**Duct inspection crawler: product brief**

**Who needs it and why**
- Duct cleaning crews must show customers the inside of a duct before and after cleaning.
- They need a tethered four-wheel crawler with a camera that can be raised and two lamps, driven from outside the duct.

**Volume**
- 40 a year.

**Size and mass**
- Drives in ducts from 300 mm wide by 240 mm high, camera lowered.
- At most 420 mm long without cables, to go through access doors.
- Straddles seams and screws up to 20 mm high.
- At most 8 kg.

**Performance**
- At least 10 m/min, steering in both directions.
- Drags 30 m of tether and camera cable, together 0.2 kg/m.
- Raises the camera by at least 90 mm within 10 s. The picture stays level, and the height holds with power off.
- Carries 0.2 kg of extra equipment at the camera and 20 N on top of the chassis.

**Handling loads**
- 150 N pull on the tether, to recover a dead machine.
- 100 N down on the camera from a hand; 50 N sideways at its front.
- 70 N up on one lamp, when someone lifts the machine by it.

**Environment**
- Dusty, sometimes damp sheet-metal ducts; IP54.

**Must work with**
- Our control case: 24 V DC, 6.3 A at most, and an RS-485 pair. Its stop button cuts the 24 V.
- The camera's 12 V supply and picture run in a cable of their own.

**Shop and suppliers**
- A general machine shop with sheet-metal work, welding and assembly. Casting, moulding, forging, printing, coating, springs, rubber goods and circuit boards come from regular suppliers.

The designer's answer:

**What the duct and the tether ask for**

I start with pull. The cables weigh 6 kg over 30 m; at a friction of 0.4 they drag with 6 × 9.81 × 0.4 = 24 N. Rolling adds about 4 N. Turning on the spot is harder on the drives. At 8 kg each wheel carries 20 N. With 180 mm between axles, 215 mm between tyre centres and a grip of 0.8, scrubbing takes 0.8 × 20 × 180 / √(180² + 215²) = 10 N along each tyre, or 0.5 N m on a 100 mm wheel.

One motor a side, chained to both wheels, would have to give 1 N m. A 24 V, 10 W gearmotor of 37 mm gives just that continuously, with nothing left for the cables, so I use four. Together they can push 4 × 1 / 0.05 = 80 N, more than the tyres can grip. At 38 rpm the machine runs 12 m/min.

**Four motors in a narrow hull**

Each motor is 64 mm long. End to end, a pair needs about 130 mm between the side plates. With plates, about 24 mm a side for couplings and the same wheels, the machine would be some 292 mm wide, which leaves 4 mm a side in the smallest duct.

So I lay the motors past each other. Left motors sit level with their axles but 30 mm inboard along the hull; right motors sit 30 mm above theirs. Their centres are 42.4 mm apart, which leaves 5.4 mm between cans, and the hull is only 98 mm wide inside. Each motor drives its axle through a 1:1 pair of 30-tooth, module 1 gears in a side case. Tooth force is 1 / 0.015 = 67 N, twice that at peak. A stub on the motor gear runs in a polymer bush, so the gearmotor's own bearing doesn't carry that force overhung.

The axle runs in two 608 bearings with centres 14 mm apart, partly inside the wheel. The tyre's centre is 12 mm outside the outer one, which therefore sees 20 × 26 / 14 = 37 N from the weight. The gear sits 12.5 mm inside the inner one and loads it with 133 × 26.5 / 14 = 250 N at peak. Both are little for a 608, rated 1,370 N at rest. A lip seal sits outside them. Gears are C45 steel; axles are stainless 303, ground at the seats.

**Raising the camera without a tall machine**

A vertical slide under the camera is simple, but closed it is longer than its travel. The deck is at 104 mm; 90 mm of travel, 20 mm of guide and 55 mm of camera make 269 mm, too high for a 240 mm duct. A single swinging arm would need a second motor to keep the picture level. I choose a parallelogram: an arm of 155 mm and a link 76 mm behind it. The camera lies back over the deck, which also keeps the machine short.

From 20 to 84 degrees the lens rises 155 × (sin 84° − sin 20°) = 101 mm. Camera, extra equipment and hanging cable come to about 1.1 kg, so at 20 degrees the shaft needs 1.1 × 9.81 × 0.155 × 0.94 = 1.6 N m, plus 0.1 for the arm. A worm gearmotor of 3 N m does this at 9.6 degrees a second and locks itself, so the camera stays up when the stop button is pressed.

A locked worm would also take a hand's full push. A tolerance ring between motor and shaft slips at 2.5 N m. A heavy hand folds the arm until the camera tube meets a rubber buffer on the lift cover, at about 16.6 degrees. The stop pin comes just after, at 16. The price is that, fully loaded and low, the arm gives way to some 6 N more.

A 50 N knock at the camera's front puts about 8 N m across the lift shaft. In its 10 mm journal that is 8,000 / 98 = 82 MPa, and 303 yields at 190. The two bushes, 10 mm between centres, see about 800 N each, or 10 MPa, against some 65 for acetal.

The lift motor hangs through a window in the deck, so the shaft is only 18 mm above it. That fills the middle of the hull, so the electronics go into a box across the rear deck, where they can be reached from above.

**Hull, materials and processes**

A folded sheet box has open corners, and its walls are too thin for edge threads. I screw and dowel the hull from 6061 plate: 7.94 mm sides and 6.35 mm ends, milled because their edges seal. Floor and deck are 3 mm laser-cut sheet on 1 mm EPDM, squeezed to 0.8.

At 40 a year no casting or moulding tool pays, so side cases, arm and box are milled and round pieces turned. The rims are the exception. Bead channels, web and hexagon make a costly turning, so they are printed in nylon powder. Tyres, motors, connectors, seals, LEDs and the camera board are bought.

**Lamps**

Each lamp stands on a side case beside the front wheel and tilts 20 degrees either way on a friction pivot. Dowels fix 3 degrees of toe-out, which keeps the left lamp off the arm. Guard plates reach 269 mm forward of the rear axle and meet an obstacle first.

**Cables and power**

The tether's strain cord ends on an M6 eye, 45 mm above the ground. The cable itself lies in a slack loop before its 15-way plug, so the plug is never pulled. One 14-core lead takes the wiring of wheels and lift from the box to the hull; it hangs exposed behind the right rear wheel, and needs a guard if it catches in the haul test. Lamp leads are clipped to the deck.

With every motor at its limit the current is 4 × 0.83 + 0.25 + 2 × 0.13 = 3.8 A, or 92 W, plus a little for the controller. Hauled out dead, the wheels turn their motors into generators, so above 26.5 V a 39 ohm resistor on the box floor takes 0.68 A, 18 W.

**Building and servicing it**

Motors, gears and side cases go onto the side plates first, then the four axle cartridges. Front and rear plates close the frame. The lift is built on the deck on the bench and plugged in from below once the deck is on. Box and board follow; the drives are tried from below before the floor closes the hull. Arm, camera, link, lamps and wheels come last. For service, the floor gives access to the wiring. A motor can be unscrewed once its side case and gear are off, and each cartridge comes out by four screws once its wheel is off.

**Check against the brief**

- Duct 300 × 240: met; 260 wide, and 207 high with the camera down.
- Length 420: met; 367 with the camera down, 372 with it up, when its plug reaches furthest back, not counting the guard on its cable.
- Seams of 20: the floor is 24 above the ground on unloaded tyres; their squash has to be measured, and over 4 calls for firmer foam.
- Mass 8 kg: my estimate is 7.0; to be weighed.
- Speed: met at the motors' rated 38 rpm, 12 m/min; about 11 with 1.5 V lost in the tether. Steering: met; turning takes 0.5 N m a wheel and pulling 0.35, against 1.
- 30 m of cable: to be tested. At a grip of 0.5 the tyres hold 34 N against 28 N, and bends add drag.
- Lift of 90 in 10 s: met; 101 in 6.7 s, and still 95 if both switches trip 2 degrees early.
- Level picture, height held without power: met by the parallelogram (arm and link both 155) and the worm.
- 0.2 kg at the camera: met, 1.7 N m against 2.5. 20 N on top: met; on the box lid, 4.35 mm thick inside its rim, 20 × 180 / 4 = 900 N mm makes 7 MPa, and 6061 yields at 240.
- 150 N haul: the rear plate sees about 37 MPa of those 240; the effort to turn dead gearboxes is to be tested.
- 100 N on the camera: to be tested. At the tube's front, 95 mm ahead of the buffer, arm and link see about 440 N each, and 580 at the nose's face; their pivot screws have to be worked out for that.
- 50 N sideways: met for strength in shaft and bushes, as above, but missed for standing. With the camera fully up, 280 mm above the ground, about 30 N already tips the machine (69 × 0.125 / 0.28); with it down, at 179 mm, about 48 N does. To stand, it would have to weigh 50 × 0.28 / 0.125 = 112 N, over 11 kg, so I ask the buyer whether it may tip; release waits for the answer.
- 70 N on a lamp: to be tested before release, by lifting the machine by one lamp. The foot sees about 125 MPa, also of 240. At the tilt stop the pivot screw takes about 1 kN (70 × 73 / 5.2) in bending. Across an 8 mm tongue and 6 mm cheeks that makes 1,000 × (8 + 2 × 6) / 8 = 2,500 N mm. An M4 would see some 820 MPa in its core, and stainless A2-70 yields at 450. So the pivot is an M6, at 2,500 / 10.7 = about 235 MPa, and the cheeks rise 6 mm above its axis to leave 3 mm over the hole.
- 24 V, 6.3 A: met; the current limits keep it under 4 A.
- RS-485: the tether takes the pair to the board; to be tried with the control case. Stop button: met; it cuts the drives' only supply. Camera: met; it has its own cable and plug.
- IP54: to be tested.
- Cost: not costed.

Weak spots remain. The left lamp passes the arm by an estimated 1.5 mm; the tolerances there have to be added up before release. There is no wheel brake beyond shorted motors. Jam protection and the lift's switches depend on the controller's program, which isn't part of this design and must be proven first.

design.py (build123d, millimetres) builds the pieces and their assembly, and ends with product, the parts list, where each made piece names the folder of its shop programs. Its other words: bodies: what moves as one, the first standing still; joins: how the copies of a body hold; joints: a tree, each at 0 in the pose drawn; stops: copies that meet at the end of a range; loops: pins that close a linkage; couples: gears, screws, belts and cables; followers: pushed along until they touch; rolls: how it runs on the floor; cables: drawn only; order: each copy with the way it comes from, and how far; show: about six seconds of the product at work; along: threaded on before the wire is fixed; carries: the load of its use; yearly: how many are made in a year; spec: the ratings, loads, sizes and flows of such a product; drives: what moves each axis; tools: tool points with their payload. Part 1 of 4:

FILE: design.py
"""Tethered four-wheel duct inspection crawler with a camera lift and two lamps. x right, y forward, z up; origin under the rear axle."""
from math import acos, asin, cos, degrees, pi, radians, sin, sqrt, tan

from build123d import *


# ---- stock, threads and fits
PLATE, END_PLATE, SHEET = 7.94, 6.35, 3.04  # 5/16 inch, 1/4 inch, 11 gauge
RUBBER, SQUEEZED = 1.0, 0.8  # thin gaskets, free and fitted; under floor, deck and box the screws set it
THICK_RUBBER, THICK_SQUEEZED = 2, 1.6  # in the camera the tie rods set it, under the lift cover the motor plate
PITCH = {2: 0.4, 2.5: 0.45, 3: 0.5, 4: 0.7, 5: 0.8, 6: 1.0, 8: 1.25, 10: 0.75}  # ISO metric coarse; M10 is the fine thread of panel sockets
CORE = {2: 1.6, 2.5: 2.05, 3: 2.5, 4: 3.3, 5: 4.2, 6: 5.0, 8: 6.8, 10: 9.3}
CLEAR = {2: 2.2, 2.5: 2.9, 3: 3.4, 4: 4.5, 5: 5.5, 6: 6.6}
SINK = 2.24  # ISO 10642 head, in diameters
LEAD = 0.4  # lead-in chamfers
TIGHT = 0.02  # holes for dowels are reamed so much under
RUN = 0.04  # running and pilot clearance, off the shaft
SLIP = 0.03  # holes that slide over dowels are reamed so much over
BUSH_FLANGE, END_PLAY = 1, 0.1  # flanged polymer bushes
SHAFT_D, SHAFT_SEAT_D, SHAFT_FLANGE_D = 10, 12, 18
JOURNAL_D, JOURNAL_SEAT_D, JOURNAL_FLANGE_D = 8, 10, 15

# ---- body
BODY_X, REAR_Y, FRONT_Y = 57, -52, 208
WALL_Z0, WALL_Z1 = 28, 100
INNER_X = BODY_X - PLATE
WALL_X = BODY_X - PLATE / 2
DECK_Z = WALL_Z1 + SQUEEZED + SHEET
FLOOR_Z = WALL_Z0 - SQUEEZED - SHEET
RIM_SCREW_YS, RIM_SCREW_REAR_Y, RIM_SCREW_END_X = (28, 66, 130, 180), -26, 26
FLOOR_ROOM, SINK_LIP = 0.5, 1  # between the floor and each side case; floor and deck stand out behind countersunk end screws
REAR_SCREW_ZS, FRONT_SCREW_ZS = (33, 95), (46, 80)
END_DOWEL_D, END_DOWEL_L, END_DOWEL_SINK, END_DOWEL_HOLE, END_DOWEL_Z = 3, 8, 5, 4, 56  # they keep the end plates' edges flush with the side plates'
EYE_Z, TIE_Y, BIGHT_R = 45, -195, 25  # tether anchor, the end of its strain cord, and the bends of the slack between that and the plug
SADDLE_XS, SADDLE_Y, SADDLE_PITCH = (0, 37), 32, 18
SADDLE_W, SADDLE_H, SADDLE_SLOT = 9, 10, 8
LEAD_CLIP_YS, LEAD_CLIP_REACH, LEAD_CLIP_T = RIM_SCREW_YS[1:3], 7, 0.4  # P-clips for the lamp leads, under screws of the deck

# ---- wheels and their drives
WHEELBASE, AXLE_Z = 180, 50
TYRE_D, TYRE_W, TYRE_GAP = 100, 45, 4
PIN_H, PIN_D, PINS_ROUND, PIN_ROWS, PIN_ROW_PITCH = 3, 4.4, 28, 6, 7.4
RIM_D, RIM_WALL, RIM_LIP, RIM_WEB, RIM_WINDOWS, RIM_WINDOW_D = 56, 2.5, 1.5, 3.5, 6, 8  # 2.2 inch bead seat of 1:10 truck tyres
BEAD_W, BEAD_H, TYRE_WALL = 4, 2, 2.5  # a channel for each bead
MODULE, TEETH, BACKLASH = 1, 30, 0.1
CENTRES = MODULE * TEETH
GEAR_FACE, GEAR_HUB_D, GEAR_HUB_L, GEAR_GAP, GEAR_FILLET = 8, 18, 7, 1, 1.2
MOTOR_D, MOTOR_L, MOTOR_PCD, MOTOR_BOSS_D, MOTOR_SHAFT_D, MOTOR_SHAFT_L = 37, 64, 31, 12, 6, 22  # 37 mm gearmotor
STUB_D, STUB_L, STUB_BUSH_L, STUB_GAP = SHAFT_D - 2 * RUN, 5.5, 5, 0.5  # the motor gear's outer journal
FLAT = 0.5  # depth of the flats under set screws
CASE_W, CASE_REAR_Y, RAIL_H, HUMP_Y, BLOCK_Y = 24, -50, 50, 24, 78
CASE_X = BODY_X + CASE_W
CHAMBER_D, CHAMBER_DEPTH, POCKET_DEPTH = 34, GEAR_GAP + GEAR_HUB_L + GEAR_FACE + STUB_GAP + BUSH_FLANGE, 20
CASE_POCKET = [(54, 31, 6), (126, 31, 6), (126, 94, 6), (84, 94, 6), (84, 69, 6), (54, 69, 6)]
CASE_SCREWS, CASE_DOWELS, CASE_SINK, DOWEL_D = [(-36, 42), (156, 86)], [(-36, 62), (138, 86)], 5.5, 5
BEARING_BORE, BEARING_D, BEARING_W = 8, 22, 7  # 608
AXLE_D, AXLE_END_D = BEARING_BORE + 0.005, BEARING_BORE - 0.03  # k5 under the bearings; they slide over the ends
BEARING_SEAT_D = BEARING_D + 0.01  # H7: the standing outer rings slide in
SEAL_D, SEAL_W, SEAL_STOP_D, SEAL_STOP_T = 16, 5, 13, 1  # lip seal 8 x 16 x 5 and its shoulder
CLIP_D, CLIP_W = 23, 1.1  # groove for DIN 472 22 x 1
FLANGE_D, FLANGE_T, FLANGE_SCREWS, SPIGOT_L, BARREL_D = 50, 3.5, 30, 6, 28
# Along an axle, from the side case's outer face
INNER_BEARING_Z, COLLAR_D, COLLAR_L = -3, 11, 7
OUTER_BEARING_Z = INNER_BEARING_Z + BEARING_W + COLLAR_L
SEAL_Z = OUTER_BEARING_Z + BEARING_W + 1
BARREL_Z = SEAL_Z + SEAL_W + SEAL_STOP_T
HUB_Z, HUB_L, HUB_D, HUB_COLLAR, HEX_AF = BARREL_Z + 1, 10, 20, 4, 17  # 17 mm hex of 1:8 buggy wheels
DRIVE_PIN_D, DRIVE_SLOT, CENTRE_D = 3, 3.2, 2
AXLE_Z0, AXLE_THREAD_Z, AXLE_Z1 = GEAR_GAP - CASE_W, HUB_Z + HUB_L - 1, TYRE_GAP + TYRE_W
WEB_Z = HUB_Z + HUB_L

# ---- rear connectors: D-sub shells E and A to IEC 60807 (flange, screw pitch, shell, body)
DSUB = {"E": (30.8, 25.0, 16.4, 19.2), "A": (39.1, 33.3, 24.7, 27.5)}
TWO_ROWS = {ways: [((k - (ways - 1) / 2) * 1.385, 1.42 * (-1) ** k) for k in range(ways)] for ways in (9, 15)}
THREE_ROWS = [((k - 2) * 2.29 + 0.57 * (-1) ** row, 1.98 * row) for row in (-1, 0, 1) for k in range(5)]  # high density: it mates with no other plug here
DSUB_W, DSUB_BODY_W, DSUB_FLANGE_T, POST_H = 12.5, 10.7, 1, 5
PORT_X, PORT_Z, TETHER_Z = 43, 64, 88
HOOD_T, HOOD_SEAT, HOOD_L, HOOD_SCREW_Z, HOOD_SCREW_IN = 15, 24, 39, 29, 8
HOOD_COLLAR_D, HOOD_ENTRY_D, HOOD_ENTRY_L, HOOD_SEAL_L = 13, 10, 14, 6  # one cable enters each hood, through a rubber seal

# ---- control box
BOX_L, BOX_W, BOX_H, BOX_Y, BOX_R = 180, 44, 22, -32, 3
BOX_WALL, BOX_FLOOR, LID_SCREW_IN = 3.5, 4, 4.5
LID_T, LID_CHAMFER = 6.35, 0.6
SPONGE, LID_RECESS, LID_SKIRT = 3, 2, 1  # the skirt lands on the wall and sets the sponge's squeeze
BOX_SCREW_YS = (-31, -18)
FEED_X, FEED_Y, FEED_D = 39, BOX_Y, 17  # the feed lead's plug passes it
TETHER, DRIVE_LEAD, FEED_LEAD, LIFT_CORES, THIN_LEAD = 8, 6, 4, 3.5, 2.5
GLAND_X, GLAND_Y, GLAND_THREAD, GLAND_PITCH, GLAND_AF, GLAND_L, GLAND_THREAD_L = 74, -44, 10, 1, 13, 14, 4  # M10 x 1 to EN 60423
RESISTOR_X, RESISTOR_Y, RESISTOR_T, RESISTOR_LEG_PITCH, RESISTOR_LEG_END = 63, -24, 3.2, 5.08, 18  # TO-220 brake resistor on the box's floor
BOND_X, BOND_Y, TAG_T, TAG_L, TAG_BARREL_D = -72, -36, 0.6, 10, 3  # the white wire bonds the box to the hull
LAMP_SOCKET_XS, LAMP_SOCKET_H, LAMP_SOCKET_THREAD, LAMP_SOCKET_L, LAMP_PLUG_L = (52, 68), 13, 10, 9, 32  # M8 connectors to IEC 61076-2-104
BOARD_L, BOARD_W, BOARD_T, BOARD_X, BOARD_HOLE_IN, LUG_H, LUG_W = 112, 35, 1.6, -22, 4, 4, 7
BOX_Z = DECK_Z + SQUEEZED
BOARD_Z = BOX_Z + BOX_FLOOR + LUG_H
XH_PITCH, XH_H, XH_SHROUD, XH_ENTRY = 2.5, 9.8, 7, 5  # JST XH
PLUGS = {"J1": (50, 0, 6, 90), "J2": (19.5, -12.5, 8, 0), "J3": (-5, -12.5, 5, 0), "J4": (40, 12.5, 2, 0), "J5": (30, 12.5, 2, 0), "J6": (-41, -12.5, 3, 0)}  # x, y, ways, turn
MOTOR_SOCKET_R, LIFT_SOCKET_Y, LIFT_SOCKET_Z, LIFT_SOCKET_L = 10, 64, 38, 16

# ---- lift
LIFT_Y, LIFT_Z, ARM_L, ARM_ANGLE = 90, 122, 155, 29
ARM_LOW, ARM_HIGH, OVERRUN = 20, 84, 4  # where the switches trip, and on to the stop pin
ARM_X, ARM_WS, ARM_STEPS, ARM_H, SLEEVE_H, BAND, ARM_SCREW = -52, (16, 14, 12), (95, 134), 16, 17.5, (87, 1), (116, 7)
HUB_R, HEEL_R, STOP_R, STOP_D, STOP_L = 11, 17.5, 16.5, 5, 24
PIVOT_Y, PIVOT_Z = LIFT_Y + ARM_L * cos(radians(ARM_ANGLE)), LIFT_Z + ARM_L * sin(radians(ARM_ANGLE))
PIVOT_AHEAD, PIVOT_DROP = 8, 4  # the upper pivot, from the face of the camera's nose and from the lens axis
LINK_BACK, LINK_W, LINK_T = 76, 15, 4.76
BASE_X, BASE_Y0, BASE_Y1 = 46, 56, 126
BASE_Z = DECK_Z + END_PLATE
BASE_SCREWS = [(-30, 62), (40, 62), (40, 120), (-17, 121)]
COVER_X0, COVER_X1, COVER_Y, COVER_R, COVER_WALL, COVER_ROOF, COVER_CHAMFER = -22, 38.5, 29.5, 14, 3.5, 4, 1
WINDOW_X0, WINDOW_X1, WINDOW_Y, WINDOW_R = -5, 34.5, 18, 5
BOSS_X0, BOSS_X1, BOSS_BACK, BOSS_FORE, BOSS_TOP, BOSS_FILLET, SHAFT_BUSH_L = -33, -15, 10, 21, 10, 5, 9
BUFFER_X, BUFFER_Y, BUFFER_H = -4, 104, 3  # the camera lands on it before the arm meets the stop pin
WORM_X, WORM_T, WORM_W, WORM_TOP, WORM_L, WORM_SHAFT_L = 9, 24, 32, 15, 46, 15  # 4632 worm gearmotor
WORM_SCREWS = [(y, z) for y in (-9, 9) for z in (9, -24)]
MOTOR_PLATE_X = WORM_X - END_PLATE
MOTOR_PLATE_TOP, MOTOR_PLATE_Y, EAR_Y, EAR_T, EAR_SCREW_Y, COVER_SCREW_Y = 16, 18, 25.5, 5, 22.5, 14
RIM_Z, COVER_TOP = LIFT_Z + BOSS_TOP, LIFT_Z + MOTOR_PLATE_TOP + COVER_ROOF
CLUTCH_D, CLUTCH_HUB_D, CLUTCH_W, CLUTCH_L, CLUTCH_COLLAR_D = 12, 10.5, 8, 12, 13  # tolerance ring 12 x 8
CAM_R, LOBE_R, LOBE_L, DRUM_L = 8.5, 10.3, 7, 8.5
DISC_D, DISC_T, DISC_GAP, TENON, TENON_PLAY, DISC_SLOT_L = 20, 4, 0.25, 4, 0.05, 12  # Oldham coupling
CAM_X = WORM_X - WORM_SHAFT_L + CLUTCH_W
DISC_X = CAM_X - DRUM_L - DISC_GAP
SHAFT_COLLAR_D, SHAFT_END_D, E_CLIP_D, E_CLIP_T = 16, 9, 7, 0.9  # DIN 6799 7
KEY_W, KEY_L, KEY_SINK = 3, 10, 1.8  # DIN 6885 A
SWITCH_Y, SWITCH_T, SWITCH_HOLE_Y, SWITCH_PITCH, PLUNGER_OUT = 10.7, 5.8, 15.7, 6.5, 1.5  # subminiature switch
PLUNGER_TIP_R, TRIP = 0.9, 0.6  # it trips after 0.6 +- 0.2 of its stroke
POST_W, POST_FOOT, POST_R, POST_SCREW_Y = 12, 11, 7, 7
CROSS_D, CROSS_L, CROSS_THREAD, RETAINER_D, RETAINER_SINK = 15, 2, 8.5, 12.7, 3.4
ARM_BUSH_L = 15

# ---- camera, from the face of its nose
TUBE, TUBE_WALL, TUBE_L = 50.8, 3.175, 122  # 2 inch square tube
NOSE_W, NOSE_L, NOSE_SPIGOT, NOSE_BORE = 49, 30, 9, 22
CAP_T, CAP_RIM, CAP_RECESS = 4, 3, 1.5
REGISTER_W, REGISTER_R, REGISTER_L = 45.6, 1.7, 8  # milled in both ends of the tube, whose bore strays as extruded
SPIGOT_W = REGISTER_W - 0.2
TUBE_Y1 = -NOSE_L - THICK_SQUEEZED
TUBE_Y0 = TUBE_Y1 - TUBE_L
CAP_Y = TUBE_Y0 - THICK_SQUEEZED
SOCKET_Y = CAP_Y - CAP_T + CAP_RECESS
ROD_PITCH, ROD_L = 37, 110
CAP_SPIGOT = -NOSE_L - NOSE_SPIGOT - ROD_L - CAP_Y
MODULE_W, MODULE_PITCH, MODULE_T, MODULE_SPACER = 32, 28, 1.6, 2  # 32 mm board camera
MODULE_POCKET_W, MODULE_POCKET_R, MODULE_SINK = 34, 3.3, 15
MODULE_Y = -NOSE_L - NOSE_SPIGOT + MODULE_SINK - MODULE_SPACER
CAMERA_LEAD, COIL_R, SOCKET_BACK = 3, 13, 9  # the inner lead lies in a coil, so that the cap comes 100 away before it is unplugged
GLASS_D, GLASS_T, GLASS_ROOM, CORD = 28, 3, 1.2, 1.5
SHADE_D, SHADE_L, SHADE_WALL, SHADE_PCD = 44, 16, 1.4, 36
WINDOW_BOSS_L, SHADE_WEB, SHADE_FLARE, SHADE_ROOM = 11, 2.5, 2, 0.2  # lens and window stand forward in the shade, for a free cone of 100 degrees
WINDOW_BOSS_D = SHADE_D - 2 * SHADE_WALL - SHADE_ROOM
GUARD_PIN_D, GUARD_PIN_L, GUARD_PIN_AT, GUARD_PIN_SINK = 9, 22, 19.5, 8
SEAM_SCREW_Y, SEAM_WASHER_T = TUBE_Y1 - 3.8, 0.8
SOCKET_W, SOCKET_T, SOCKET_PITCH, SOCKET_HOLE = 26, 2, 19, 16  # round flange socket, 16 mm panel hole
PLUG_L, SPIRAL_L, SPIRAL_D0, SPIRAL_D1, SPIRAL_PITCH = 43, 68, 23, 17, 8.5
ANGLE_LEG, ANGLE_T, CRADLE_Y0, CRADLE_Y1 = 38.1, 4.76, -86, 8  # 1 1/2 inch angle, from the arm's upper pivot
CRADLE_X = -TUBE / 2 - ANGLE_T
CRADLE_SCREWS = [(x, y) for x in (-16, 1) for y in (-70, -46)]
LINK_X = CRADLE_X - BUSH_FLANGE - LINK_T
POST_X = LINK_X - BUSH_FLANGE
PIN_SLEEVE_L, PIN_SLEEVE_HEAD = BUSH_FLANGE + LINK_T + 2 * END_PLAY, 1.8
ARM_HEAD_W = CRADLE_X - CROSS_L - BUSH_FLANGE - ARM_X
JOURNAL_L = ARM_HEAD_W + BUSH_FLANGE - RETAINER_SINK + END_PLAY

# ---- lamps
LAMP_X, LAMP_Y, LAMP_TILT, LAMP_SPLAY = BODY_X + CASE_W / 2, 163, 6, 3
LAMP_SWING = 20
STALK_D, STALK_H, TONGUE_T, TONGUE_UP, TONGUE_DOWN, STALK_SCREW_Z = 15.5, 32, 8, 10, 6, 14
FOOT_W, FOOT_T, FOOT_BACK, FOOT_FORE, CHEEK_BACK, CHEEK_UP, FOOT_SCREW = 21, 5, 22, 21, 7, 6, (5.5, -16)
WAVE_GAP, GUARD_SCREW_Y, STALK_THREAD = 0.7, 15, 11
PEG_D, PEG_L, PEG_SINK, PEG_R, PEG_ANGLE, FOOT_PEG_YS = 2.5, 8, 4.5, 5.1, 45, (-19, 2)  # dowels fix the toe-out that keeps the left lamp clear of the arm
FOOT_DROP = TONGUE_DOWN * cos(radians(LAMP_SWING)) + STALK_D / 2 * sin(radians(LAMP_SWING)) + FOOT_T
LAMP_Z = WALL_Z1 + FOOT_DROP
GUARD_OUTLINE = [(-9, -6, 3), (48, -6, 3), (78, -23, 12), (106, -25, 4), (106, -15, 4), (82, -12, 12), (26, 16, 10), (-9, 6, 3)]  # its tip meets a duct's end before the lamp does; the tip lies under the lamp
NECK_D, NECK_Z, HEAD_D, HEAD_Z, LIP_D, LIP_L, EYE_T, EYE_L = 19, 56, 34, 78, 41, 2, 6, 9
GLASS_Z, MOUTH_D, BEZEL_THREAD, BEZEL_THREAD_L, BEZEL_LIP, BEZEL_APERTURE = 85, 22, 31, 7, 1.5, 21
LED_Z, LED_D, LED_T, LED_SEAT_D, LED_SLOT_W, LED_SLOT_DEPTH, LED_PAD_R = 62, 16, 1.6, 17, 5, 3.5, 6.8  # both cores pass under the star and rise through its notches
LAMP_GLASS_D, LAMP_GLASS_T, GLASS_SEAT_D, RELIEF = 26, 2, 27, 2
WIRE_BORE_D, WIRE_BORE_Z, VENT_SCREW_Z = 11, 14, 17
LAMP_GLAND_Z, LAMP_GLAND_THREAD, LAMP_GLAND_PITCH, LAMP_GLAND_AF, LAMP_GLAND_L = 36, 6, 0.75, 8, 11  # M6 x 0.75 to EN 60423, under the neck
GLAND_FLAT_W, GLAND_FLAT_DEPTH = 12, 1.5
BEZEL_Z = GLASS_Z + 2 * SQUEEZED + LAMP_GLASS_T
MOUTH_Z, LED_SLOT_L = BEZEL_Z - SQUEEZED / 2, LED_SEAT_D - 0.2

X, Y, Z = Vector(1, 0, 0), Vector(0, 1, 0), Vector(0, 0, 1)
SIDES = (-1, 1)
WHEELS = [(side, y) for y in (0, WHEELBASE) for side in SIDES]


# ---- patterns
def square(pitch):
    return [(u * pitch / 2, v * pitch / 2) for u in SIDES for v in SIDES]


def polar(r, angle):
    return r * cos(radians(angle)), r * sin(radians(angle))


def motor_at(side, y):
    """Left motors lie level with their axles, right ones above theirs, so that they pass each other in the body."""
    return (y, AXLE_Z + CENTRES) if side > 0 else (y - CENTRES if y else CENTRES, AXLE_Z)


MOTOR_SCREWS = [polar(MOTOR_PCD / 2, a) for a in (30, 150, 210, 330)]
FLANGE_HOLES = [(y + u, AXLE_Z + v) for y in (0, WHEELBASE) for u, v in square(FLANGE_SCREWS)]
FRONT_RIM_SCREWS = [(s * RIM_SCREW_END_X, FRONT_Y - END_PLATE / 2) for s in SIDES]
DECK_SCREWS = [(s * WALL_X, y) for s in SIDES for y in RIM_SCREW_YS] + FRONT_RIM_SCREWS
REAR_RIM_SCREWS = [(s * RIM_SCREW_END_X, REAR_Y + END_PLATE / 2) for s in SIDES]
FLOOR_SCREWS = [(s * (WALL_X - FLOOR_ROOM), y) for s in SIDES for y in (RIM_SCREW_REAR_Y, *RIM_SCREW_YS)] + FRONT_RIM_SCREWS + REAR_RIM_SCREWS
BOX_SCREWS = [(s * WALL_X, y) for s in SIDES for y in BOX_SCREW_YS]
SADDLE_SCREWS = [(x, SADDLE_Y + s * SADDLE_PITCH / 2) for x in SADDLE_XS for s in SIDES]
POST_SCREWS = [(POST_X - POST_W / 2, LIFT_Y - LINK_BACK + s * POST_SCREW_Y) for s in SIDES]
MOTOR_PLATE_MID = MOTOR_PLATE_X + END_PLATE / 2
SWITCH_SCREWS = [(s * SWITCH_HOLE_Y, t * SWITCH_PITCH / 2) for s in SIDES for t in SIDES]
LID_SCREWS = [(u * (BOX_L / 2 - LID_SCREW_IN), v * (BOX_W / 2 - LID_SCREW_IN)) for u in SIDES for v in SIDES]
BOARD_HOLES = [(u * (BOARD_L / 2 - BOARD_HOLE_IN), v * (BOARD_W / 2 - BOARD_HOLE_IN)) for u in SIDES for v in SIDES]
SHADE_SCREWS = [polar(SHADE_PCD / 2, a) for a in range(0, 360, 90)]
PORTS = [("A", 0, TETHER_Z, X), ("E", -PORT_X, PORT_Z, Z), ("E", PORT_X, PORT_Z, Z)]  # shell, x, z, long side
STALK_PEGS = {side: [polar(PEG_R, a + side * PEG_ANGLE) for a in (90, 270)] for side in SIDES}  # a left lamp is dowelled on one diagonal, a right one on the other
EYE_PEGS = [polar(PEG_R, a + side * (PEG_ANGLE + LAMP_SPLAY)) for a in (90, 270) for side in SIDES]
STOP_ANGLE = ARM_LOW - OVERRUN - degrees(asin((SLEEVE_H + STOP_D) / 2 / STOP_R))
HEEL_ANGLE = STOP_ANGLE - ARM_HIGH - OVERRUN - degrees(asin(STOP_D / 2 / STOP_R))
LOBE_ANGLE = -90 - (ARM_LOW + ARM_HIGH) / 2  # from the arm's line
RAMP_ANGLE = 90 - (ARM_HIGH - ARM_LOW) / 2 + degrees(acos((CAM_R + PLUNGER_TIP_R) / (SWITCH_Y - PLUNGER_OUT + TRIP + PLUNGER_TIP_R)))
LOBE_HALF = RAMP_ANGLE - degrees(acos(CAM_R / LOBE_R))


# ---- features
def facing(normal, point, x_dir=None):
    """A place on a face, with its z along the face's normal."""
    return Plane(point, x_dir or (Y if abs(Vector(normal).X) > 0.5 else X), normal).location


def on(normal, points):
    return Locations(*[facing(normal, p) for p in points])


def tapped(size, depth):
    """A blind thread, with three pitches of drilled hole under it."""
    Hole(size / 2, depth)
    Hole(CORE[size] / 2, depth + 3 * PITCH[size])


def sunk(size, depth):
    CounterSinkHole(CLEAR[size] / 2, SINK * size / 2, depth, 90)


def seat(d, depth):
    """A reamed or bored hole with a lead-in."""
    CounterSinkHole(d / 2, d / 2 + LEAD, depth, 90)


def outline(corners, plane=Plane.XY):
    """A face through corners (u, v) or (u, v, radius)."""
    with BuildSketch(plane) as face:
        points = [c[:2] for c in corners]
        turn = sum(a[0] * b[1] - a[1] * b[0] for a, b in zip(points, points[1:] + points[:1]))
        Polygon(*(points if turn > 0 else points[::-1]), align=None)
        for u, v, *r in corners:
            if r and r[0]:
                fillet(face.vertices().sort_by_distance((u, v, 0))[0], r[0])
    return face.sketch


def section(profile):
    """Half a section through (radius, z), to revolve about z."""
    return outline(profile, Plane.XZ)


def across(x):
    return Plane.YZ.offset(x)


def along(y):
    """The plane at y with u = x and v = z; its normal points to the rear."""
    return Plane.XZ.offset(-y)


BASE = (Align.CENTER, Align.CENTER, Align.MIN)
TOP = (Align.CENTER, Align.CENTER, Align.MAX)


# ---- body
def side_plate(side):
    with BuildPart() as p:
        y0, y1 = REAR_Y + END_PLATE, FRONT_Y - END_PLATE
        with Locations((0, (y0 + y1) / 2, WALL_Z0)):
            Box(PLATE, y1 - y0, WALL_Z1 - WALL_Z0, align=BASE)
        out, x = side * X, side * PLATE / 2
        motors = [motor_at(side, y) for y in (0, WHEELBASE)]
        with on(out, [(x, y, z) for y, z in motors]):
            seat(MOTOR_BOSS_D, PLATE)
        with on(out, [(x, y + u, z + v) for y, z in motors for u, v in MOTOR_SCREWS]):
            sunk(3, PLATE)
        with on(out, [(x, y, z) for y, z in FLANGE_HOLES]):
            Hole(3 / 2, PLATE)
        with on(out, [(x, y, z) for y, z in CASE_SCREWS]):
            Hole(4 / 2, PLATE)
        with on(out, [(x, y, z) for y, z in CASE_DOWELS]):
            seat(DOWEL_D - TIGHT, PLATE)
        with on(Z, [(0, y, WALL_Z1) for y in RIM_SCREW_YS]):
            tapped(3, 7.5)
        with on(Z, [(0, y, WALL_Z1) for y in BOX_SCREW_YS]):
            tapped(3, 9.5)
        with on(-Z, [(-side * FLOOR_ROOM, y, WALL_Z0) for y in (RIM_SCREW_REAR_Y, *RIM_SCREW_YS)]):
            tapped(3, 7.5)
        with on(-Y, [(0, y0, z) for z in REAR_SCREW_ZS]):
            tapped(3, 7)
        with on(Y, [(0, y1, z) for z in FRONT_SCREW_ZS]):
            tapped(3, 7)
        with Locations(facing(-Y, (0, y0, END_DOWEL_Z)), facing(Y, (0, y1, END_DOWEL_Z))):
            seat(END_DOWEL_D - TIGHT, END_DOWEL_SINK)
    return p.part


def make_left_side_plate():
    return side_plate(-1)


def make_right_side_plate():
    return side_plate(1)


def make_front_plate():
    with BuildPart() as p:
        with Locations((0, -END_PLATE / 2, WALL_Z0)):
            Box(2 * BODY_X, END_PLATE, WALL_Z1 - WALL_Z0, align=BASE)
        with on(Y, [(s * WALL_X, 0, z) for s in SIDES for z in FRONT_SCREW_ZS]):
            Hole(CLEAR[3] / 2, END_PLATE)
        with on(-Y, [(s * WALL_X, -END_PLATE, END_DOWEL_Z) for s in SIDES]):
            seat(END_DOWEL_D + SLIP, END_DOWEL_HOLE)
        for normal, z in ((Z, WALL_Z1), (-Z, WALL_Z0)):
            with on(normal, [(s * RIM_SCREW_END_X, -END_PLATE / 2, z) for s in SIDES]):
                tapped(3, 7.5)
    return p.part


def make_rear_plate():
    with BuildPart() as p:
        with BuildSketch(along(0)):
            with Locations((0, (WALL_Z0 + WALL_Z1) / 2)):
                RectangleRounded(2 * BODY_X, WALL_Z1 - WALL_Z0, 1)
            for shell, x, z, long_side in PORTS:
                with Locations((x, z)):
                    RectangleRounded(DSUB[shell][3] + 0.6, DSUB_BODY_W + 0.6, 2.6, rotation=90 * long_side.Z, mode=Mode.SUBTRACT)
        extrude(amount=-END_PLATE)
        with on(-Y, [Vector(x, 0, z) + long_side * (s * DSUB[shell][1] / 2) for shell, x, z, long_side in PORTS for s in SIDES]):
            Hole(3 / 2, END_PLATE)
        with on(-Y, [(s * WALL_X, 0, z) for s in SIDES for z in REAR_SCREW_ZS]):
            Hole(CLEAR[3] / 2, END_PLATE)
        with on(-Y, [(0, 0, EYE_Z)]):
            Hole(6 / 2, END_PLATE)
        with on(Y, [(s * WALL_X, END_PLATE, END_DOWEL_Z) for s in SIDES]):
            seat(END_DOWEL_D + SLIP, END_DOWEL_HOLE)
        for normal, z in ((Z, WALL_Z1), (-Z, WALL_Z0)):
            with on(normal, [(s * RIM_SCREW_END_X, END_PLATE / 2, z) for s in SIDES]):
                tapped(3, 7.5)
    return p.part


def body_outline(x=BODY_X, y0=REAR_Y, y1=FRONT_Y):
    return outline([(-x, y0, 1), (x, y0, 1), (x, y1, 1), (-x, y1, 1)])


def round_lift(x0, x1, half_y, r):
    return outline([(x, LIFT_Y + s * half_y, r) for x, s in ((x0, -1), (x1, -1), (x1, 1), (x0, 1))])


def lift_window():
    return round_lift(WINDOW_X0, WINDOW_X1, WINDOW_Y, WINDOW_R)


def make_floor():
    with BuildPart() as p:
        extrude(body_outline(BODY_X - FLOOR_ROOM, REAR_Y - SINK_LIP, FRONT_Y + SINK_LIP), SHEET)
        with on(-Z, FLOOR_SCREWS):
            sunk(3, SHEET)
    return p.part


def make_deck():
    with BuildPart() as p:
        extrude(body_outline(y0=REAR_Y - SINK_LIP), SHEET)
        extrude(lift_window(), SHEET, mode=Mode.SUBTRACT)
        with Locations(*[(x, y, SHEET) for x, y in REAR_RIM_SCREWS]):
            sunk(3, SHEET)  # flush under the box gasket
        for d, places in ((CLEAR[3], DECK_SCREWS + BOX_SCREWS + POST_SCREWS), (CLEAR[4], SADDLE_SCREWS + BASE_SCREWS), (FEED_D, [(FEED_X, FEED_Y)])):
            with on(-Z, places):
                Hole(d / 2, SHEET)
    return p.part


def body_gasket(half_width, holes):
    with BuildPart() as p:
        extrude(body_outline(half_width), RUBBER)
        with Locations((0, (REAR_Y + FRONT_Y) / 2)):
            Box(2 * INNER_X, FRONT_Y - REAR_Y - 2 * END_PLATE, RUBBER, align=BASE, mode=Mode.SUBTRACT)
        with on(-Z, holes):
            Hole(3.2 / 2, RUBBER)
    return p.part


def make_floor_gasket():
    return body_gasket(BODY_X - FLOOR_ROOM, FLOOR_SCREWS)


def make_deck_gasket():
    return body_gasket(BODY_X, DECK_SCREWS + REAR_RIM_SCREWS + BOX_SCREWS)


def side_case(side):
    """A rail that holds both spur pairs of one side; its front block carries the lamp."""
    z0, z1 = AXLE_Z - RAIL_H / 2, AXLE_Z + RAIL_H / 2
    with BuildPart() as p:
        extrude(outline([(CASE_REAR_Y, z0, 7), (FRONT_Y, z0, 7), (FRONT_Y, WALL_Z1, 5), (BLOCK_Y, WALL_Z1, 4), (BLOCK_Y, z1, 5), (HUMP_Y, z1, 5),
                         (HUMP_Y, WALL_Z1, 12), (-HUMP_Y, WALL_Z1, 12), (-HUMP_Y, z1, 5), (CASE_REAR_Y, z1, 7)], across(0)), CASE_W, dir=side * X)
        extrude(outline(CASE_POCKET, across(0)), POCKET_DEPTH, dir=side * X, mode=Mode.SUBTRACT)
        inward, out, x = -side * X, side * X, side * CASE_W
        with on(inward, [(0, *motor_at(side, y)) for y in (0, WHEELBASE)]):
            Hole(CHAMBER_D / 2, CHAMBER_DEPTH)
        with on(inward, [(side * CHAMBER_DEPTH, *motor_at(side, y)) for y in (0, WHEELBASE)]):
            Hole(SHAFT_SEAT_D / 2, STUB_BUSH_L - BUSH_FLANGE + STUB_GAP)
            Cone(SHAFT_SEAT_D / 2, SHAFT_SEAT_D / 2 + LEAD, LEAD, align=TOP, mode=Mode.SUBTRACT)
        with on(out, [(x, y, AXLE_Z) for y in (0, WHEELBASE)]):
            seat(CHAMBER_D, CASE_W)
        with on(inward, [(0, y, z) for y, z in FLANGE_HOLES]):
            Hole(CLEAR[3] / 2, CASE_W)
        with on(inward, [(0, y, z) for y, z in CASE_DOWELS]):
            seat(DOWEL_D + SLIP, 9)
        with on(out, [(x, y, z) for y, z in CASE_SCREWS]):
            CounterBoreHole(CLEAR[4] / 2, 4, CASE_SINK, CASE_W)
        with on(Z, [(x / 2 + s * FOOT_SCREW[0], LAMP_Y + FOOT_SCREW[1], WALL_Z1) for s in SIDES]):
            tapped(4, 8.5)
        with on(Z, [(x / 2, LAMP_Y + y, WALL_Z1) for y in FOOT_PEG_YS]):
            seat(PEG_D - TIGHT, PEG_SINK)
    return p.part


def make_left_side_case():
    return side_case(-1)


def make_right_side_case():
    return side_case(1)


# ---- wheel drive; z runs outward along the axle
def stub_profile():
    r, z = STUB_D / 2, GEAR_HUB_L + GEAR_FACE
    return [(r - LEAD, z + STUB_L), (r, z + STUB_L - LEAD), (r, z)]


def spur_gear(bore, stub=False):
    pitch_r = MODULE * TEETH / 2
    base_r, tip_r, root_r = pitch_r * cos(radians(20)), pitch_r + MODULE, pitch_r - 1.25 * MODULE
    involute = lambda r: tan(acos(base_r / r)) - acos(base_r / r)
    half = lambda r: degrees((pi * MODULE / 2 - BACKLASH / 2) / (2 * pitch_r) + involute(pitch_r) - involute(max(r, base_r)))
    with BuildPart() as p:
        Cylinder(GEAR_HUB_D / 2, GEAR_HUB_L, align=BASE)
        with BuildSketch(Plane.XY.offset(GEAR_HUB_L)):
            with BuildLine():
                for k in range(TEETH):
                    a, step = k * 360 / TEETH, 360 / TEETH
                    flank = lambda s: [polar(r, a + s * half(r)) for r in (root_r, base_r, pitch_r, tip_r)]
                    for s in SIDES:
                        Line(*flank(s)[:2])
                        ThreePointArc(*flank(s)[1:])
                    Line(flank(-1)[3], flank(1)[3])
                    Line(flank(1)[0], polar(root_r, a + step - half(root_r)))
            make_face()
        extrude(amount=GEAR_FACE)
        fillet(p.edges().filter_by(GeomType.CIRCLE).filter_by(lambda e: abs(e.length - pi * GEAR_HUB_D) < 0.01).sort_by(Axis.Z)[-1], GEAR_FILLET)
        length = GEAR_HUB_L + GEAR_FACE + STUB_L * stub
        if stub:
            revolve(section([(0, length), *stub_profile(), (0, length - STUB_L)]))
            fillet(p.edges().filter_by(GeomType.CIRCLE).filter_by(lambda e: abs(e.length - pi * STUB_D) < 0.01).sort_by(Axis.Z)[0], STUB_GAP)
        with on(-Z, [(0, 0, 0)]):
            seat(bore, length)
        with on(X, [(GEAR_HUB_D / 2, 0, GEAR_HUB_L / 2)]):
            Hole(4 / 2, GEAR_HUB_D / 2)
    return p.part


def make_motor_gear():
    """Its stub runs in a bush in the side case, which takes the tooth load off the gearmotor's bearing."""
    return spur_gear(MOTOR_SHAFT_D + 0.02, stub=True)


def make_axle_gear():
    return spur_gear(BEARING_BORE)


def housing_outside():
    r, f, b, end = (CHAMBER_D - RUN) / 2, FLANGE_D / 2, BARREL_D / 2, BARREL_Z
    return [(r - LEAD, -SPIGOT_L), (r, -SPIGOT_L + LEAD), (r, 0), (f, 0), (f, FLANGE_T), (b, FLANGE_T), (b, end - 1), (b - 1, end)]


def housing_bore():
    r, step, s, stop = BEARING_SEAT_D / 2, OUTER_BEARING_Z + BEARING_W, SEAL_D / 2, SEAL_Z + SEAL_W
    return [(r + LEAD, -SPIGOT_L), (r, -SPIGOT_L + LEAD), (r, step), (r - 1.5, step), (r - 1.5, SEAL_Z), (s + LEAD, SEAL_Z), (s, SEAL_Z + LEAD), (s, stop), (SEAL_STOP_D / 2, stop), (SEAL_STOP_D / 2, BARREL_Z)]


def make_bearing_housing():
    with BuildPart() as p:
        revolve(section(housing_outside() + housing_bore()[::-1]))
        with Locations((0, 0, INNER_BEARING_Z)):
            Cylinder(CLIP_D / 2, CLIP_W, align=TOP, mode=Mode.SUBTRACT)
        with on(-Z, square(FLANGE_SCREWS)):
            Hole(CLEAR[3] / 2, FLANGE_T)
    return p.part


def axle_profile():
    r, e, c, z, end = AXLE_D / 2, AXLE_END_D / 2, COLLAR_D / 2, INNER_BEARING_Z + BEARING_W, OUTER_BEARING_Z + BEARING_W
    return [(e - LEAD, AXLE_Z0), (e, AXLE_Z0 + LEAD), (e, INNER_BEARING_Z - LEAD), (r, INNER_BEARING_Z), (r, z), (c, z), (c, OUTER_BEARING_Z), (r, OUTER_BEARING_Z), (r, end), (e, end + LEAD),
            (e, AXLE_THREAD_Z - LEAD), (e - LEAD, AXLE_THREAD_Z), (3, AXLE_THREAD_Z), (3, AXLE_Z1 - 0.7), (2.3, AXLE_Z1)]


def make_axle():
    with BuildPart() as p:
        revolve(section([(0, AXLE_Z0), *axle_profile(), (CENTRE_D / 2, AXLE_Z1), (0, AXLE_Z1 - CENTRE_D / 2 / tan(radians(30)))]))
        with Locations((BEARING_BORE / 2 - FLAT, 0, AXLE_Z0)):
            Box(1, BEARING_BORE, GEAR_HUB_L, align=(Align.MIN, Align.CENTER, Align.MIN), mode=Mode.SUBTRACT)
        with on(X, [(AXLE_END_D / 2, 0, HUB_Z + DRIVE_PIN_D / 2)]):
            Hole((DRIVE_PIN_D - TIGHT) / 2, AXLE_D)
    return p.part


def make_wheel_hub():
    with BuildPart() as p:
        Cylinder(HUB_D / 2, HUB_COLLAR, align=BASE)
        with BuildSketch():
            RegularPolygon(HEX_AF / 2, 6, major_radius=False)
        extrude(amount=HUB_L)
        Box(HUB_D, DRIVE_SLOT, DRIVE_PIN_D, align=BASE, mode=Mode.SUBTRACT)
        with on(-Z, [(0, 0, 0)]):
            Hole((BEARING_BORE + 0.1) / 2, HUB_L)
    return p.part


def make_rim():
    """Each bead is glued into a channel between a lip and a rib."""
    r, z0, z1 = RIM_D / 2, TYRE_GAP, TYRE_GAP + TYRE_W
    boss_r, boss_z, inner = HEX_AF / 2 + 4.5, HUB_Z + HUB_COLLAR + 0.5, r - RIM_WALL
    channel = [(inner + 1, 0), (r + BEAD_H, 0), (r + BEAD_H, RIM_LIP), (r, RIM_LIP), (r, RIM_LIP + BEAD_W), (r + BEAD_H, RIM_LIP + BEAD_W), (r + BEAD_H, 2 * RIM_LIP + BEAD_W), (r, 2 * RIM_LIP + BEAD_W)]
    with BuildPart() as p:
        revolve(section([(inner, z0 + 1), *[(u, z0 + v) for u, v in channel], *[(u, z1 - v) for u, v in channel[::-1]], (inner, z1 - 1), (inner, WEB_Z + RIM_WEB, 2),
                         (CLEAR[6] / 2, WEB_Z + RIM_WEB), (CLEAR[6] / 2, boss_z), (boss_r, boss_z), (boss_r, WEB_Z, 1.5), (inner, WEB_Z, 2)]))
        with BuildSketch(Plane.XY.offset(boss_z)):
            RegularPolygon(HEX_AF / 2 + 0.15, 6, major_radius=False)
        extrude(amount=WEB_Z - boss_z, mode=Mode.SUBTRACT)
        with Locations((0, 0, WEB_Z + RIM_WEB)):
            with PolarLocations((boss_r + inner) / 2, RIM_WINDOWS):
                Hole(RIM_WINDOW_D / 2, RIM_WEB)
    return p.part


def tyre_section(flank):
    """A section that is the same on both sides; the flank runs outward through (radius, half width, corner)."""
    mid = TYRE_GAP + TYRE_W / 2
    return section([(u, mid - v, c) for u, v, c in flank] + [(u, mid + v, c) for u, v, c in flank[::-1]])


def tyre_flank(wall):
    """The carcass, or with a wall the room inside it."""
    r, half, bead = RIM_D / 2, TYRE_W / 2 - wall, TYRE_W / 2 - RIM_LIP - BEAD_W * bool(wall)
    return [(r, bead, 0), (r + BEAD_H + 0.5, bead, 0), (r + BEAD_H + 4, half, 0), (TYRE_D / 2 - PIN_H - wall, half, 6 - wall)]


def make_tyre():
    with BuildPart() as p:
        revolve(tyre_section(tyre_flank(0)).rotate(Axis.Z, 90 / PINS_ROUND))
        pins = []
        for row in range(PIN_ROWS):
            v = (row - (PIN_ROWS - 1) / 2) * PIN_ROW_PITCH
            shoulder = (row == PIN_ROWS - 1) - (row == 0)
            for k in range(PINS_ROUND):
                a = (k + row % 2 / 2) * 360 / PINS_ROUND
                pins.append(facing(Vector(*polar(1, a), 0.35 * shoulder), (*polar(TYRE_D / 2 - PIN_H - 1 - 0.4 * abs(shoulder), a), TYRE_GAP + TYRE_W / 2 + v), Vector(*polar(1, a + 90))))
        with Locations(*pins):
            Cone(PIN_D / 2, PIN_D / 3, PIN_H + 1, align=BASE)
        revolve(tyre_section(tyre_flank(TYRE_WALL)), mode=Mode.SUBTRACT)
    return p.part


def make_tyre_foam():
    between_ribs = [(RIM_D / 2 + u, TYRE_W / 2 - 2 * RIM_LIP - BEAD_W, 0) for u in (0, BEAD_H)]
    with BuildPart() as p:
        revolve(tyre_section(between_ribs + tyre_flank(TYRE_WALL)[1:]))
    return p.part


def make_wheel_motor():
    """Its leads end at a keyed socket on the end cap."""
    with BuildPart() as p:
        revolve(section([(MOTOR_SHAFT_D / 2 + 0.02, -8), (MOTOR_SHAFT_D / 2 + 0.02, 4), (MOTOR_BOSS_D / 2 - 0.03, 4), (MOTOR_BOSS_D / 2 - 0.03, 0), (MOTOR_D / 2, 0), (MOTOR_D / 2, -27),
                         (17, -27), (17, 3 - MOTOR_L, 1.5), (5, 3 - MOTOR_L), (5, -MOTOR_L), (0, -MOTOR_L), (0, -8)]))
        with Locations(*MOTOR_SCREWS):
            Hole(3 / 2, 6)
        with on(-Z, [(0, MOTOR_SOCKET_R, 3 - MOTOR_L)]):
            add(xh_shroud(2))
        with on(-Z, [(0, MOTOR_SOCKET_R, 3 - MOTOR_L - XH_SHROUD)]):
            add(xh_housing(2, -XH_ENTRY), mode=Mode.SUBTRACT)
    return p.part


def d_shaft(length, flat_length):
    with BuildPart() as p:
        revolve(section([(0, -8), (MOTOR_SHAFT_D / 2, -8), (MOTOR_SHAFT_D / 2, length - LEAD), (MOTOR_SHAFT_D / 2 - LEAD, length), (0, length)]))
        with Locations((MOTOR_SHAFT_D / 2 - FLAT, 0, length)):
            Box(1, MOTOR_SHAFT_D, flat_length, align=(Align.MIN, Align.CENTER, Align.MAX), mode=Mode.SUBTRACT)
    return p.part


def make_wheel_motor_shaft():
    return d_shaft(MOTOR_SHAFT_L, 14)


def make_lip_seal():
    r = BEARING_BORE / 2
    with BuildPart() as p:
        revolve(section([(SEAL_D / 2, 0), (SEAL_D / 2, SEAL_W), (r + 0.4, SEAL_W), (r - 0.15, 1.5), (r + 0.6, 0.5), (r + 1.5, 0.5), (r + 1.5, SEAL_W - 1.2), (SEAL_D / 2 - 1.2, SEAL_W - 1.2), (SEAL_D / 2 - 1.2, 0)]))
    return p.part


def make_circlip():
    with BuildPart() as p:
        Cylinder(CLIP_D / 2, 1, align=TOP)
        with Locations((0.4, 0)):
            Hole(CLIP_D / 2 - 2.1, 1)
        Box(CLIP_D, 5, 1, align=(Align.MIN, Align.CENTER, Align.MAX), mode=Mode.SUBTRACT)
    return p.part


# ---- rear connectors; z points out of the plate
def d_shell(length, width, z):
    lean = width * tan(radians(10))
    return outline([(-length / 2 + lean, -width / 2, 2), (length / 2 - lean, -width / 2, 2), (length / 2, width / 2, 2), (-length / 2, width / 2, 2)], Plane.XY.offset(z))


def dsub_socket(shell, contacts):
    flange, pitch, nose, body = DSUB[shell]
    with BuildPart() as p:
        with BuildSketch():
            RectangleRounded(flange, DSUB_W, 1)
            with Locations(*[(s * pitch / 2, 0) for s in SIDES]):
                Circle(3.1 / 2, mode=Mode.SUBTRACT)
        extrude(amount=DSUB_FLANGE_T)
        extrude(d_shell(nose, 7.9, DSUB_FLANGE_T), 6)
        with BuildSketch():
            RectangleRounded(body, DSUB_BODY_W, 2.6)
        extrude(amount=-4.5)
        with Locations(*contacts):
            Cylinder(0.9, 9, align=TOP)
        with on(Z, [(u, v, DSUB_FLANGE_T + 6) for u, v in contacts]):
            Hole(0.6, 4)
    return p.part


def dsub_plug(shell):
    flange, pitch, nose, body = DSUB[shell]
    z0, w = DSUB_FLANGE_T + POST_H, flange / 2 + 0.8
    with BuildPart() as p:
        extrude(outline([(-w, z0), (w, z0), (w, HOOD_SEAT, 1), (7, HOOD_L - 3, 2), (-7, HOOD_L - 3, 2), (-w, HOOD_SEAT, 1)], Plane.XZ), HOOD_T / 2, both=True)
        chamfer(p.faces().filter_by(Axis.Y).edges(), 0.7)
        with Locations((0, 0, HOOD_L)):
            Cylinder(HOOD_COLLAR_D / 2, 4, align=TOP)
            Hole(HOOD_ENTRY_D / 2, HOOD_ENTRY_L)
        extrude(d_shell(nose + 1.4, 9.1, z0), 0.5 - POST_H)
        extrude(d_shell(nose + 0.1, 8, 0), DSUB_FLANGE_T + 6, mode=Mode.SUBTRACT)
        with on(Z, [(s * pitch / 2, 0, HOOD_L) for s in SIDES]):
            CounterBoreHole(3.2 / 2, 3.6, HOOD_L - HOOD_SEAT, HOOD_L - z0)
        hood_screws = [(s * (pitch / 2 - HOOD_SCREW_IN), t * HOOD_T / 2, HOOD_SCREW_Z) for s, t in square(2)]
        with Locations(*[facing((0, spot[1], 0), spot) for spot in hood_screws]):
            Cone(2.2, 1.6, 1, align=BASE)
            with Locations((0, 0, 1)):
                Box(4.4, 0.6, 0.7, align=TOP, mode=Mode.SUBTRACT)
        if shell == "A":
            with Locations(*[(0, s * HOOD_T / 2, z0 + 4 + 5 * k) for s in SIDES for k in range(3)]):
                Box(26, 1.4, 2, mode=Mode.SUBTRACT)
    return p.part


def make_thumb_screw():
    with BuildPart() as p:
        revolve(section([(0, DSUB_FLANGE_T + POST_H - 3.5 - HOOD_SEAT), (1.5, DSUB_FLANGE_T + POST_H - 3.5 - HOOD_SEAT), (1.5, 0), (2.5, 0), (2.5, 9), (3.3, 10), (3.3, 22, 1), (0, 22)]))
        with Locations((0, 0, 22)):
            Box(7, 0.8, 1.2, align=TOP, mode=Mode.SUBTRACT)
    return p.part


def hex_spacer(length, af, stud, socket):
    with BuildPart() as p:
        with BuildSketch():
            RegularPolygon(af / 2, 6, major_radius=False, rotation=30)
        extrude(amount=length)
        Cylinder(3 / 2, stud, align=TOP)
        with Locations((0, 0, length)):
            Hole(3 / 2, socket)
    return p.part


def make_eye_bolt():
    with BuildPart() as p:
        Cylinder(6 / 2, 8, align=TOP)
        Cone(6.5, 4.5, 4, align=BASE)
        with Locations((0, 0, 10.5)):
            Torus(7, 2.2, rotation=(90, 0, 0))
    return p.part


def make_cable_saddle():
    with BuildPart() as p:
        with BuildSketch():
            RectangleRounded(SADDLE_W, SADDLE_PITCH + SADDLE_W, 1.5)
        extrude(amount=-SADDLE_H)
        Box(SADDLE_W, SADDLE_SLOT, SADDLE_SLOT - 1, align=TOP, mode=Mode.SUBTRACT)
        with Locations(*[(0, s * SADDLE_PITCH / 2) for s in SIDES]):
            Hole(4 / 2, SADDLE_H)
    return p.part


def p_clip(size):
    """The lead runs along y, and the screw draws both legs shut."""
    r, width = THIN_LEAD / 2 + LEAD_CLIP_T, 2 * size + 1
    with BuildPart() as p:
        with BuildSketch(Plane.XZ):
            with Locations((-width / 2, 0)):
                Rectangle(width / 2 + LEAD_CLIP_REACH, 2 * LEAD_CLIP_T, align=Align.MIN)
            with Locations((LEAD_CLIP_REACH, r)):
                Circle(r)
                Circle(THIN_LEAD / 2, mode=Mode.SUBTRACT)
        extrude(amount=width / 2, both=True)
        with on(-Z, [(0, 0)]):
            Hole(CLEAR[size] / 2, 2 * LEAD_CLIP_T)
    return p.part

def make_ring_tag():
    with BuildPart() as p:
        with BuildSketch():
            Circle(3)
            Rectangle(TAG_L / 2 + 1, TAG_BARREL_D - 1, align=(Align.MIN, Align.CENTER))
            Circle(3.2 / 2, mode=Mode.SUBTRACT)
        extrude(amount=TAG_T)
        with on(X, [(TAG_L, 0, TAG_BARREL_D / 2)]):
            Cylinder(TAG_BARREL_D / 2, TAG_L / 2, align=TOP)
            Hole(0.6, 3)
    return p.part


# ---- control box
def box_room(z, wall=BOX_WALL):
    x, y, boss, wider = BOX_L / 2 - wall, BOX_W / 2 - wall, 2 * LID_SCREW_IN - BOX_WALL + 1, BOX_WALL - wall
    corner = [(x, y - boss, 3.3 + wider), (x - boss, y - boss, 3 - wider), (x - boss, y, 3.3 + wider)]
    half = [(u, -v, r) for u, v, r in corner[::-1]] + corner
    return outline(half + [(-u, -v, r) for u, v, r in half], Plane.XY.offset(z))


def box_well():
    """The room under the board, between its four lugs."""
    x, y, boss = BOX_L / 2 - BOX_WALL, BOX_W / 2 - BOX_WALL, 2 * LID_SCREW_IN - BOX_WALL + 1
    reach, tip = BOARD_L / 2 - BOARD_HOLE_IN, BOARD_W / 2 - BOARD_HOLE_IN - LUG_W / 2
    left, a, b = BOARD_X - reach + LUG_W / 2, BOARD_X + reach - LUG_W / 2, BOARD_X + reach + LUG_W / 2
    half = [(x, y - boss, 3.3), (x - boss, y - boss, 3), (x - boss, y, 3.3), (b, y, 3.3), (b, tip, 3), (a, tip, 3), (a, y, 3.3), (left, y, 3.3), (left, tip, 3), (-x, tip, 3.3)]
    return outline(half + [(u, -v, c) for u, v, c in half[::-1]], Plane.XY.offset(BOX_FLOOR))


def box_slab(thickness):
    with BuildPart() as p:
        with BuildSketch():
            RectangleRounded(BOX_L, BOX_W, BOX_R)
        extrude(amount=thickness)
    return p.part


def make_control_box():
    with BuildPart() as p:
        add(box_slab(BOX_H))
        extrude(box_room(BOX_FLOOR + LUG_H), BOX_H, mode=Mode.SUBTRACT)
        extrude(box_well(), LUG_H, mode=Mode.SUBTRACT)
        with on(Z, [(BOARD_X + x, y, BOX_FLOOR + LUG_H) for x, y in BOARD_HOLES]):
            tapped(3, 5.2)
        with on(Z, [(x, y, BOX_H) for x, y in LID_SCREWS]):
            tapped(3, 7.5)
        for d, places in ((CLEAR[3], BOX_SCREWS), (FEED_D, [(FEED_X, FEED_Y)]), (GLAND_THREAD, [(GLAND_X, GLAND_Y)]), (3, [(RESISTOR_X, RESISTOR_Y), (BOND_X, BOND_Y)])):
            with on(-Z, [(x, y - BOX_Y) for x, y in places]):
                Hole(d / 2, BOX_FLOOR)
        with on(Y, [(x, BOX_W / 2, LAMP_SOCKET_H) for x in LAMP_SOCKET_XS]):
            Hole(LAMP_SOCKET_THREAD / 2, BOX_WALL)
    return p.part


def make_box_lid():
    with BuildPart() as p:
        add(box_slab(LID_T))
        chamfer(p.faces().sort_by(Axis.Z)[-1].edges(), LID_CHAMFER)
        extrude(box_room(0, LID_SKIRT), LID_RECESS, mode=Mode.SUBTRACT)
        with on(Z, [(x, y, LID_T) for x, y in LID_SCREWS]):
            sunk(3, LID_T)
    return p.part


def make_lid_gasket():
    """Soft closed-cell sponge, so that four corner screws keep it squeezed all round."""
    with BuildPart() as p:
        extrude(box_room(0, LID_SKIRT + 0.2), SPONGE)
        extrude(box_room(0), SPONGE, mode=Mode.SUBTRACT)
    return p.part


def make_box_gasket():
    with BuildPart() as p:
        extrude(body_outline(BODY_X, REAR_Y - SINK_LIP, BOX_Y + BOX_W / 2), RUBBER)
        for d, places in ((3.2, BOX_SCREWS), (FEED_D, [(FEED_X, FEED_Y)])):
            with on(-Z, places):
                Hole(d / 2, RUBBER)
    return p.part


def make_control_board():
    with BuildPart() as p:
        Box(BOARD_L, BOARD_W, BOARD_T, align=BASE)
        with on(-Z, BOARD_HOLES):
            Hole(3.2 / 2, BOARD_T)
    return p.part


def make_brake_resistor():
    """From its screw; the legs point to the rear."""
    with BuildPart() as p:
        with Locations((0, 3.2, 0)):
            Box(10.4, 16.2, RESISTOR_T, align=(Align.CENTER, Align.MAX, Align.MIN))
        with Locations(*[(s * RESISTOR_LEG_PITCH / 2, -RESISTOR_LEG_END, RESISTOR_T / 2) for s in SIDES]):
            Box(0.8, 6, 0.6, align=(Align.CENTER, Align.MIN, Align.CENTER))
        with on(-Z, [(0, 0)]):
            Hole(3.2 / 2, RESISTOR_T)
    return p.part


def xh_shroud(ways):
    with BuildPart() as p:
        Box((ways - 1) * XH_PITCH + 4.9, 5.75, XH_SHROUD, align=BASE)
    return p.part


def xh_housing(ways, z=0, tight=0):
    with BuildPart() as p:
        with Locations((0, 0, z)):
            Box((ways - 1) * XH_PITCH + 3.2 + tight, 4.1 + tight, XH_H - XH_SHROUD + XH_ENTRY, align=BASE)
            with Locations((0, 2.05, 0)):
                Box(1, 0.8, XH_ENTRY, align=BASE)  # key
        with Locations((0, 0, z + XH_H - XH_SHROUD + XH_ENTRY)):
            with GridLocations(XH_PITCH, 0, ways, 1):
                Hole(0.9, 2.5)
    return p.part


def xh_plug(ways):
    with BuildPart() as p:
        add(xh_shroud(ways))
        add(xh_housing(ways, XH_SHROUD - XH_ENTRY))
    return p.part


def make_lift_socket():
    """z runs out of its mouth; its holder sticks to the wall at +y."""
    with BuildPart() as p:
        Box(4 * XH_PITCH + 6.5, 8, LIFT_SOCKET_L, align=TOP)
        add(xh_housing(5, -XH_ENTRY), mode=Mode.SUBTRACT)
    return p.part


def make_lamp_socket():
    with BuildPart() as p:
        with BuildSketch():
            RegularPolygon(13 / 2, 6, major_radius=False, rotation=30)
        extrude(amount=2.5)
        Cylinder(LAMP_SOCKET_THREAD / 2, BOX_WALL + 1, align=TOP)
        Cylinder(5, LAMP_SOCKET_L, align=BASE)
        with Locations((0, 0, LAMP_SOCKET_L)):
            Hole(8 / 2, 6)
    return p.part


def make_lamp_plug():
    with BuildPart() as p:
        revolve(section([(0, -5), (4, -5), (4, 0), (5, 0), (5, 7), (4.5, 7), (4.5, LAMP_PLUG_L - 15), (2.5, LAMP_PLUG_L - 5), (THIN_LEAD / 2, LAMP_PLUG_L - 5), (THIN_LEAD / 2, 12), (0, 12)]))
    return p.part


def gland(size, af, length, cable):
    nut = af / 2 - 0.1
    with BuildPart() as p:
        with BuildSketch():
            RegularPolygon(af / 2, 6, major_radius=False, rotation=30)
        extrude(amount=3)
        revolve(section([(0, -GLAND_THREAD_L), (size / 2, -GLAND_THREAD_L), (size / 2, 4), (nut, 4), (nut, length, af / 5), (0, length)]))
        with on(Z, [(0, 0, length)]):
            Hole(cable / 2, length + GLAND_THREAD_L)
    return p.part


# ---- lift; y and z from the lift shaft, except on the base, cover, gasket and link post
def lift_outline(wall=0):
    return round_lift(COVER_X0 + wall, COVER_X1 - wall, COVER_Y - wall, COVER_R - wall)


def make_lift_base():
    """Plate, closed housing wall and the boss of both shaft bushes are one piece."""
    height, z = RIM_Z - DECK_Z, LIFT_Z - DECK_Z
    with BuildPart() as p:
        notch = LIFT_Y - HEEL_R - 4
        extrude(outline([(-BASE_X, BASE_Y0, 3), (BASE_X, BASE_Y0, 3), (BASE_X, BASE_Y1, 3), (BOSS_X0, BASE_Y1, 3), (BOSS_X0, notch, BOSS_FILLET), (-BASE_X, notch, 3)]), END_PLATE)
        with BuildSketch() as wall:
            add(lift_outline())
            add(outline([(BOSS_X0, LIFT_Y - BOSS_BACK), (BOSS_X1, LIFT_Y - BOSS_BACK), (BOSS_X1, LIFT_Y + BOSS_FORE), (BOSS_X0, LIFT_Y + BOSS_FORE)]))
            fillet([wall.vertices().sort_by_distance((COVER_X0, y, 0))[0] for y in (LIFT_Y - BOSS_BACK, LIFT_Y + BOSS_FORE)], BOSS_FILLET)
        extrude(amount=height)
        with BuildSketch(Plane.XY.offset(END_PLATE)):
            add(round_lift(BOSS_X1, COVER_X1 - COVER_WALL, COVER_Y - COVER_WALL, COVER_R - COVER_WALL))
        extrude(amount=height, mode=Mode.SUBTRACT)
        extrude(lift_window(), END_PLATE, mode=Mode.SUBTRACT)
        with on(-X, [(BOSS_X0, LIFT_Y, z)]):
            seat(SHAFT_SEAT_D, BOSS_X1 - BOSS_X0)
        with on(-X, [Vector(BOSS_X0, LIFT_Y, z) + (0, *polar(STOP_R, STOP_ANGLE))]):
            seat(STOP_D - TIGHT, STOP_L / 2)
        with on(-Z, BASE_SCREWS):
            Hole(4 / 2, END_PLATE)
        with on(-Z, [(MOTOR_PLATE_MID, LIFT_Y + s * EAR_SCREW_Y) for s in SIDES]):
            Hole(3 / 2, END_PLATE)
    return p.part
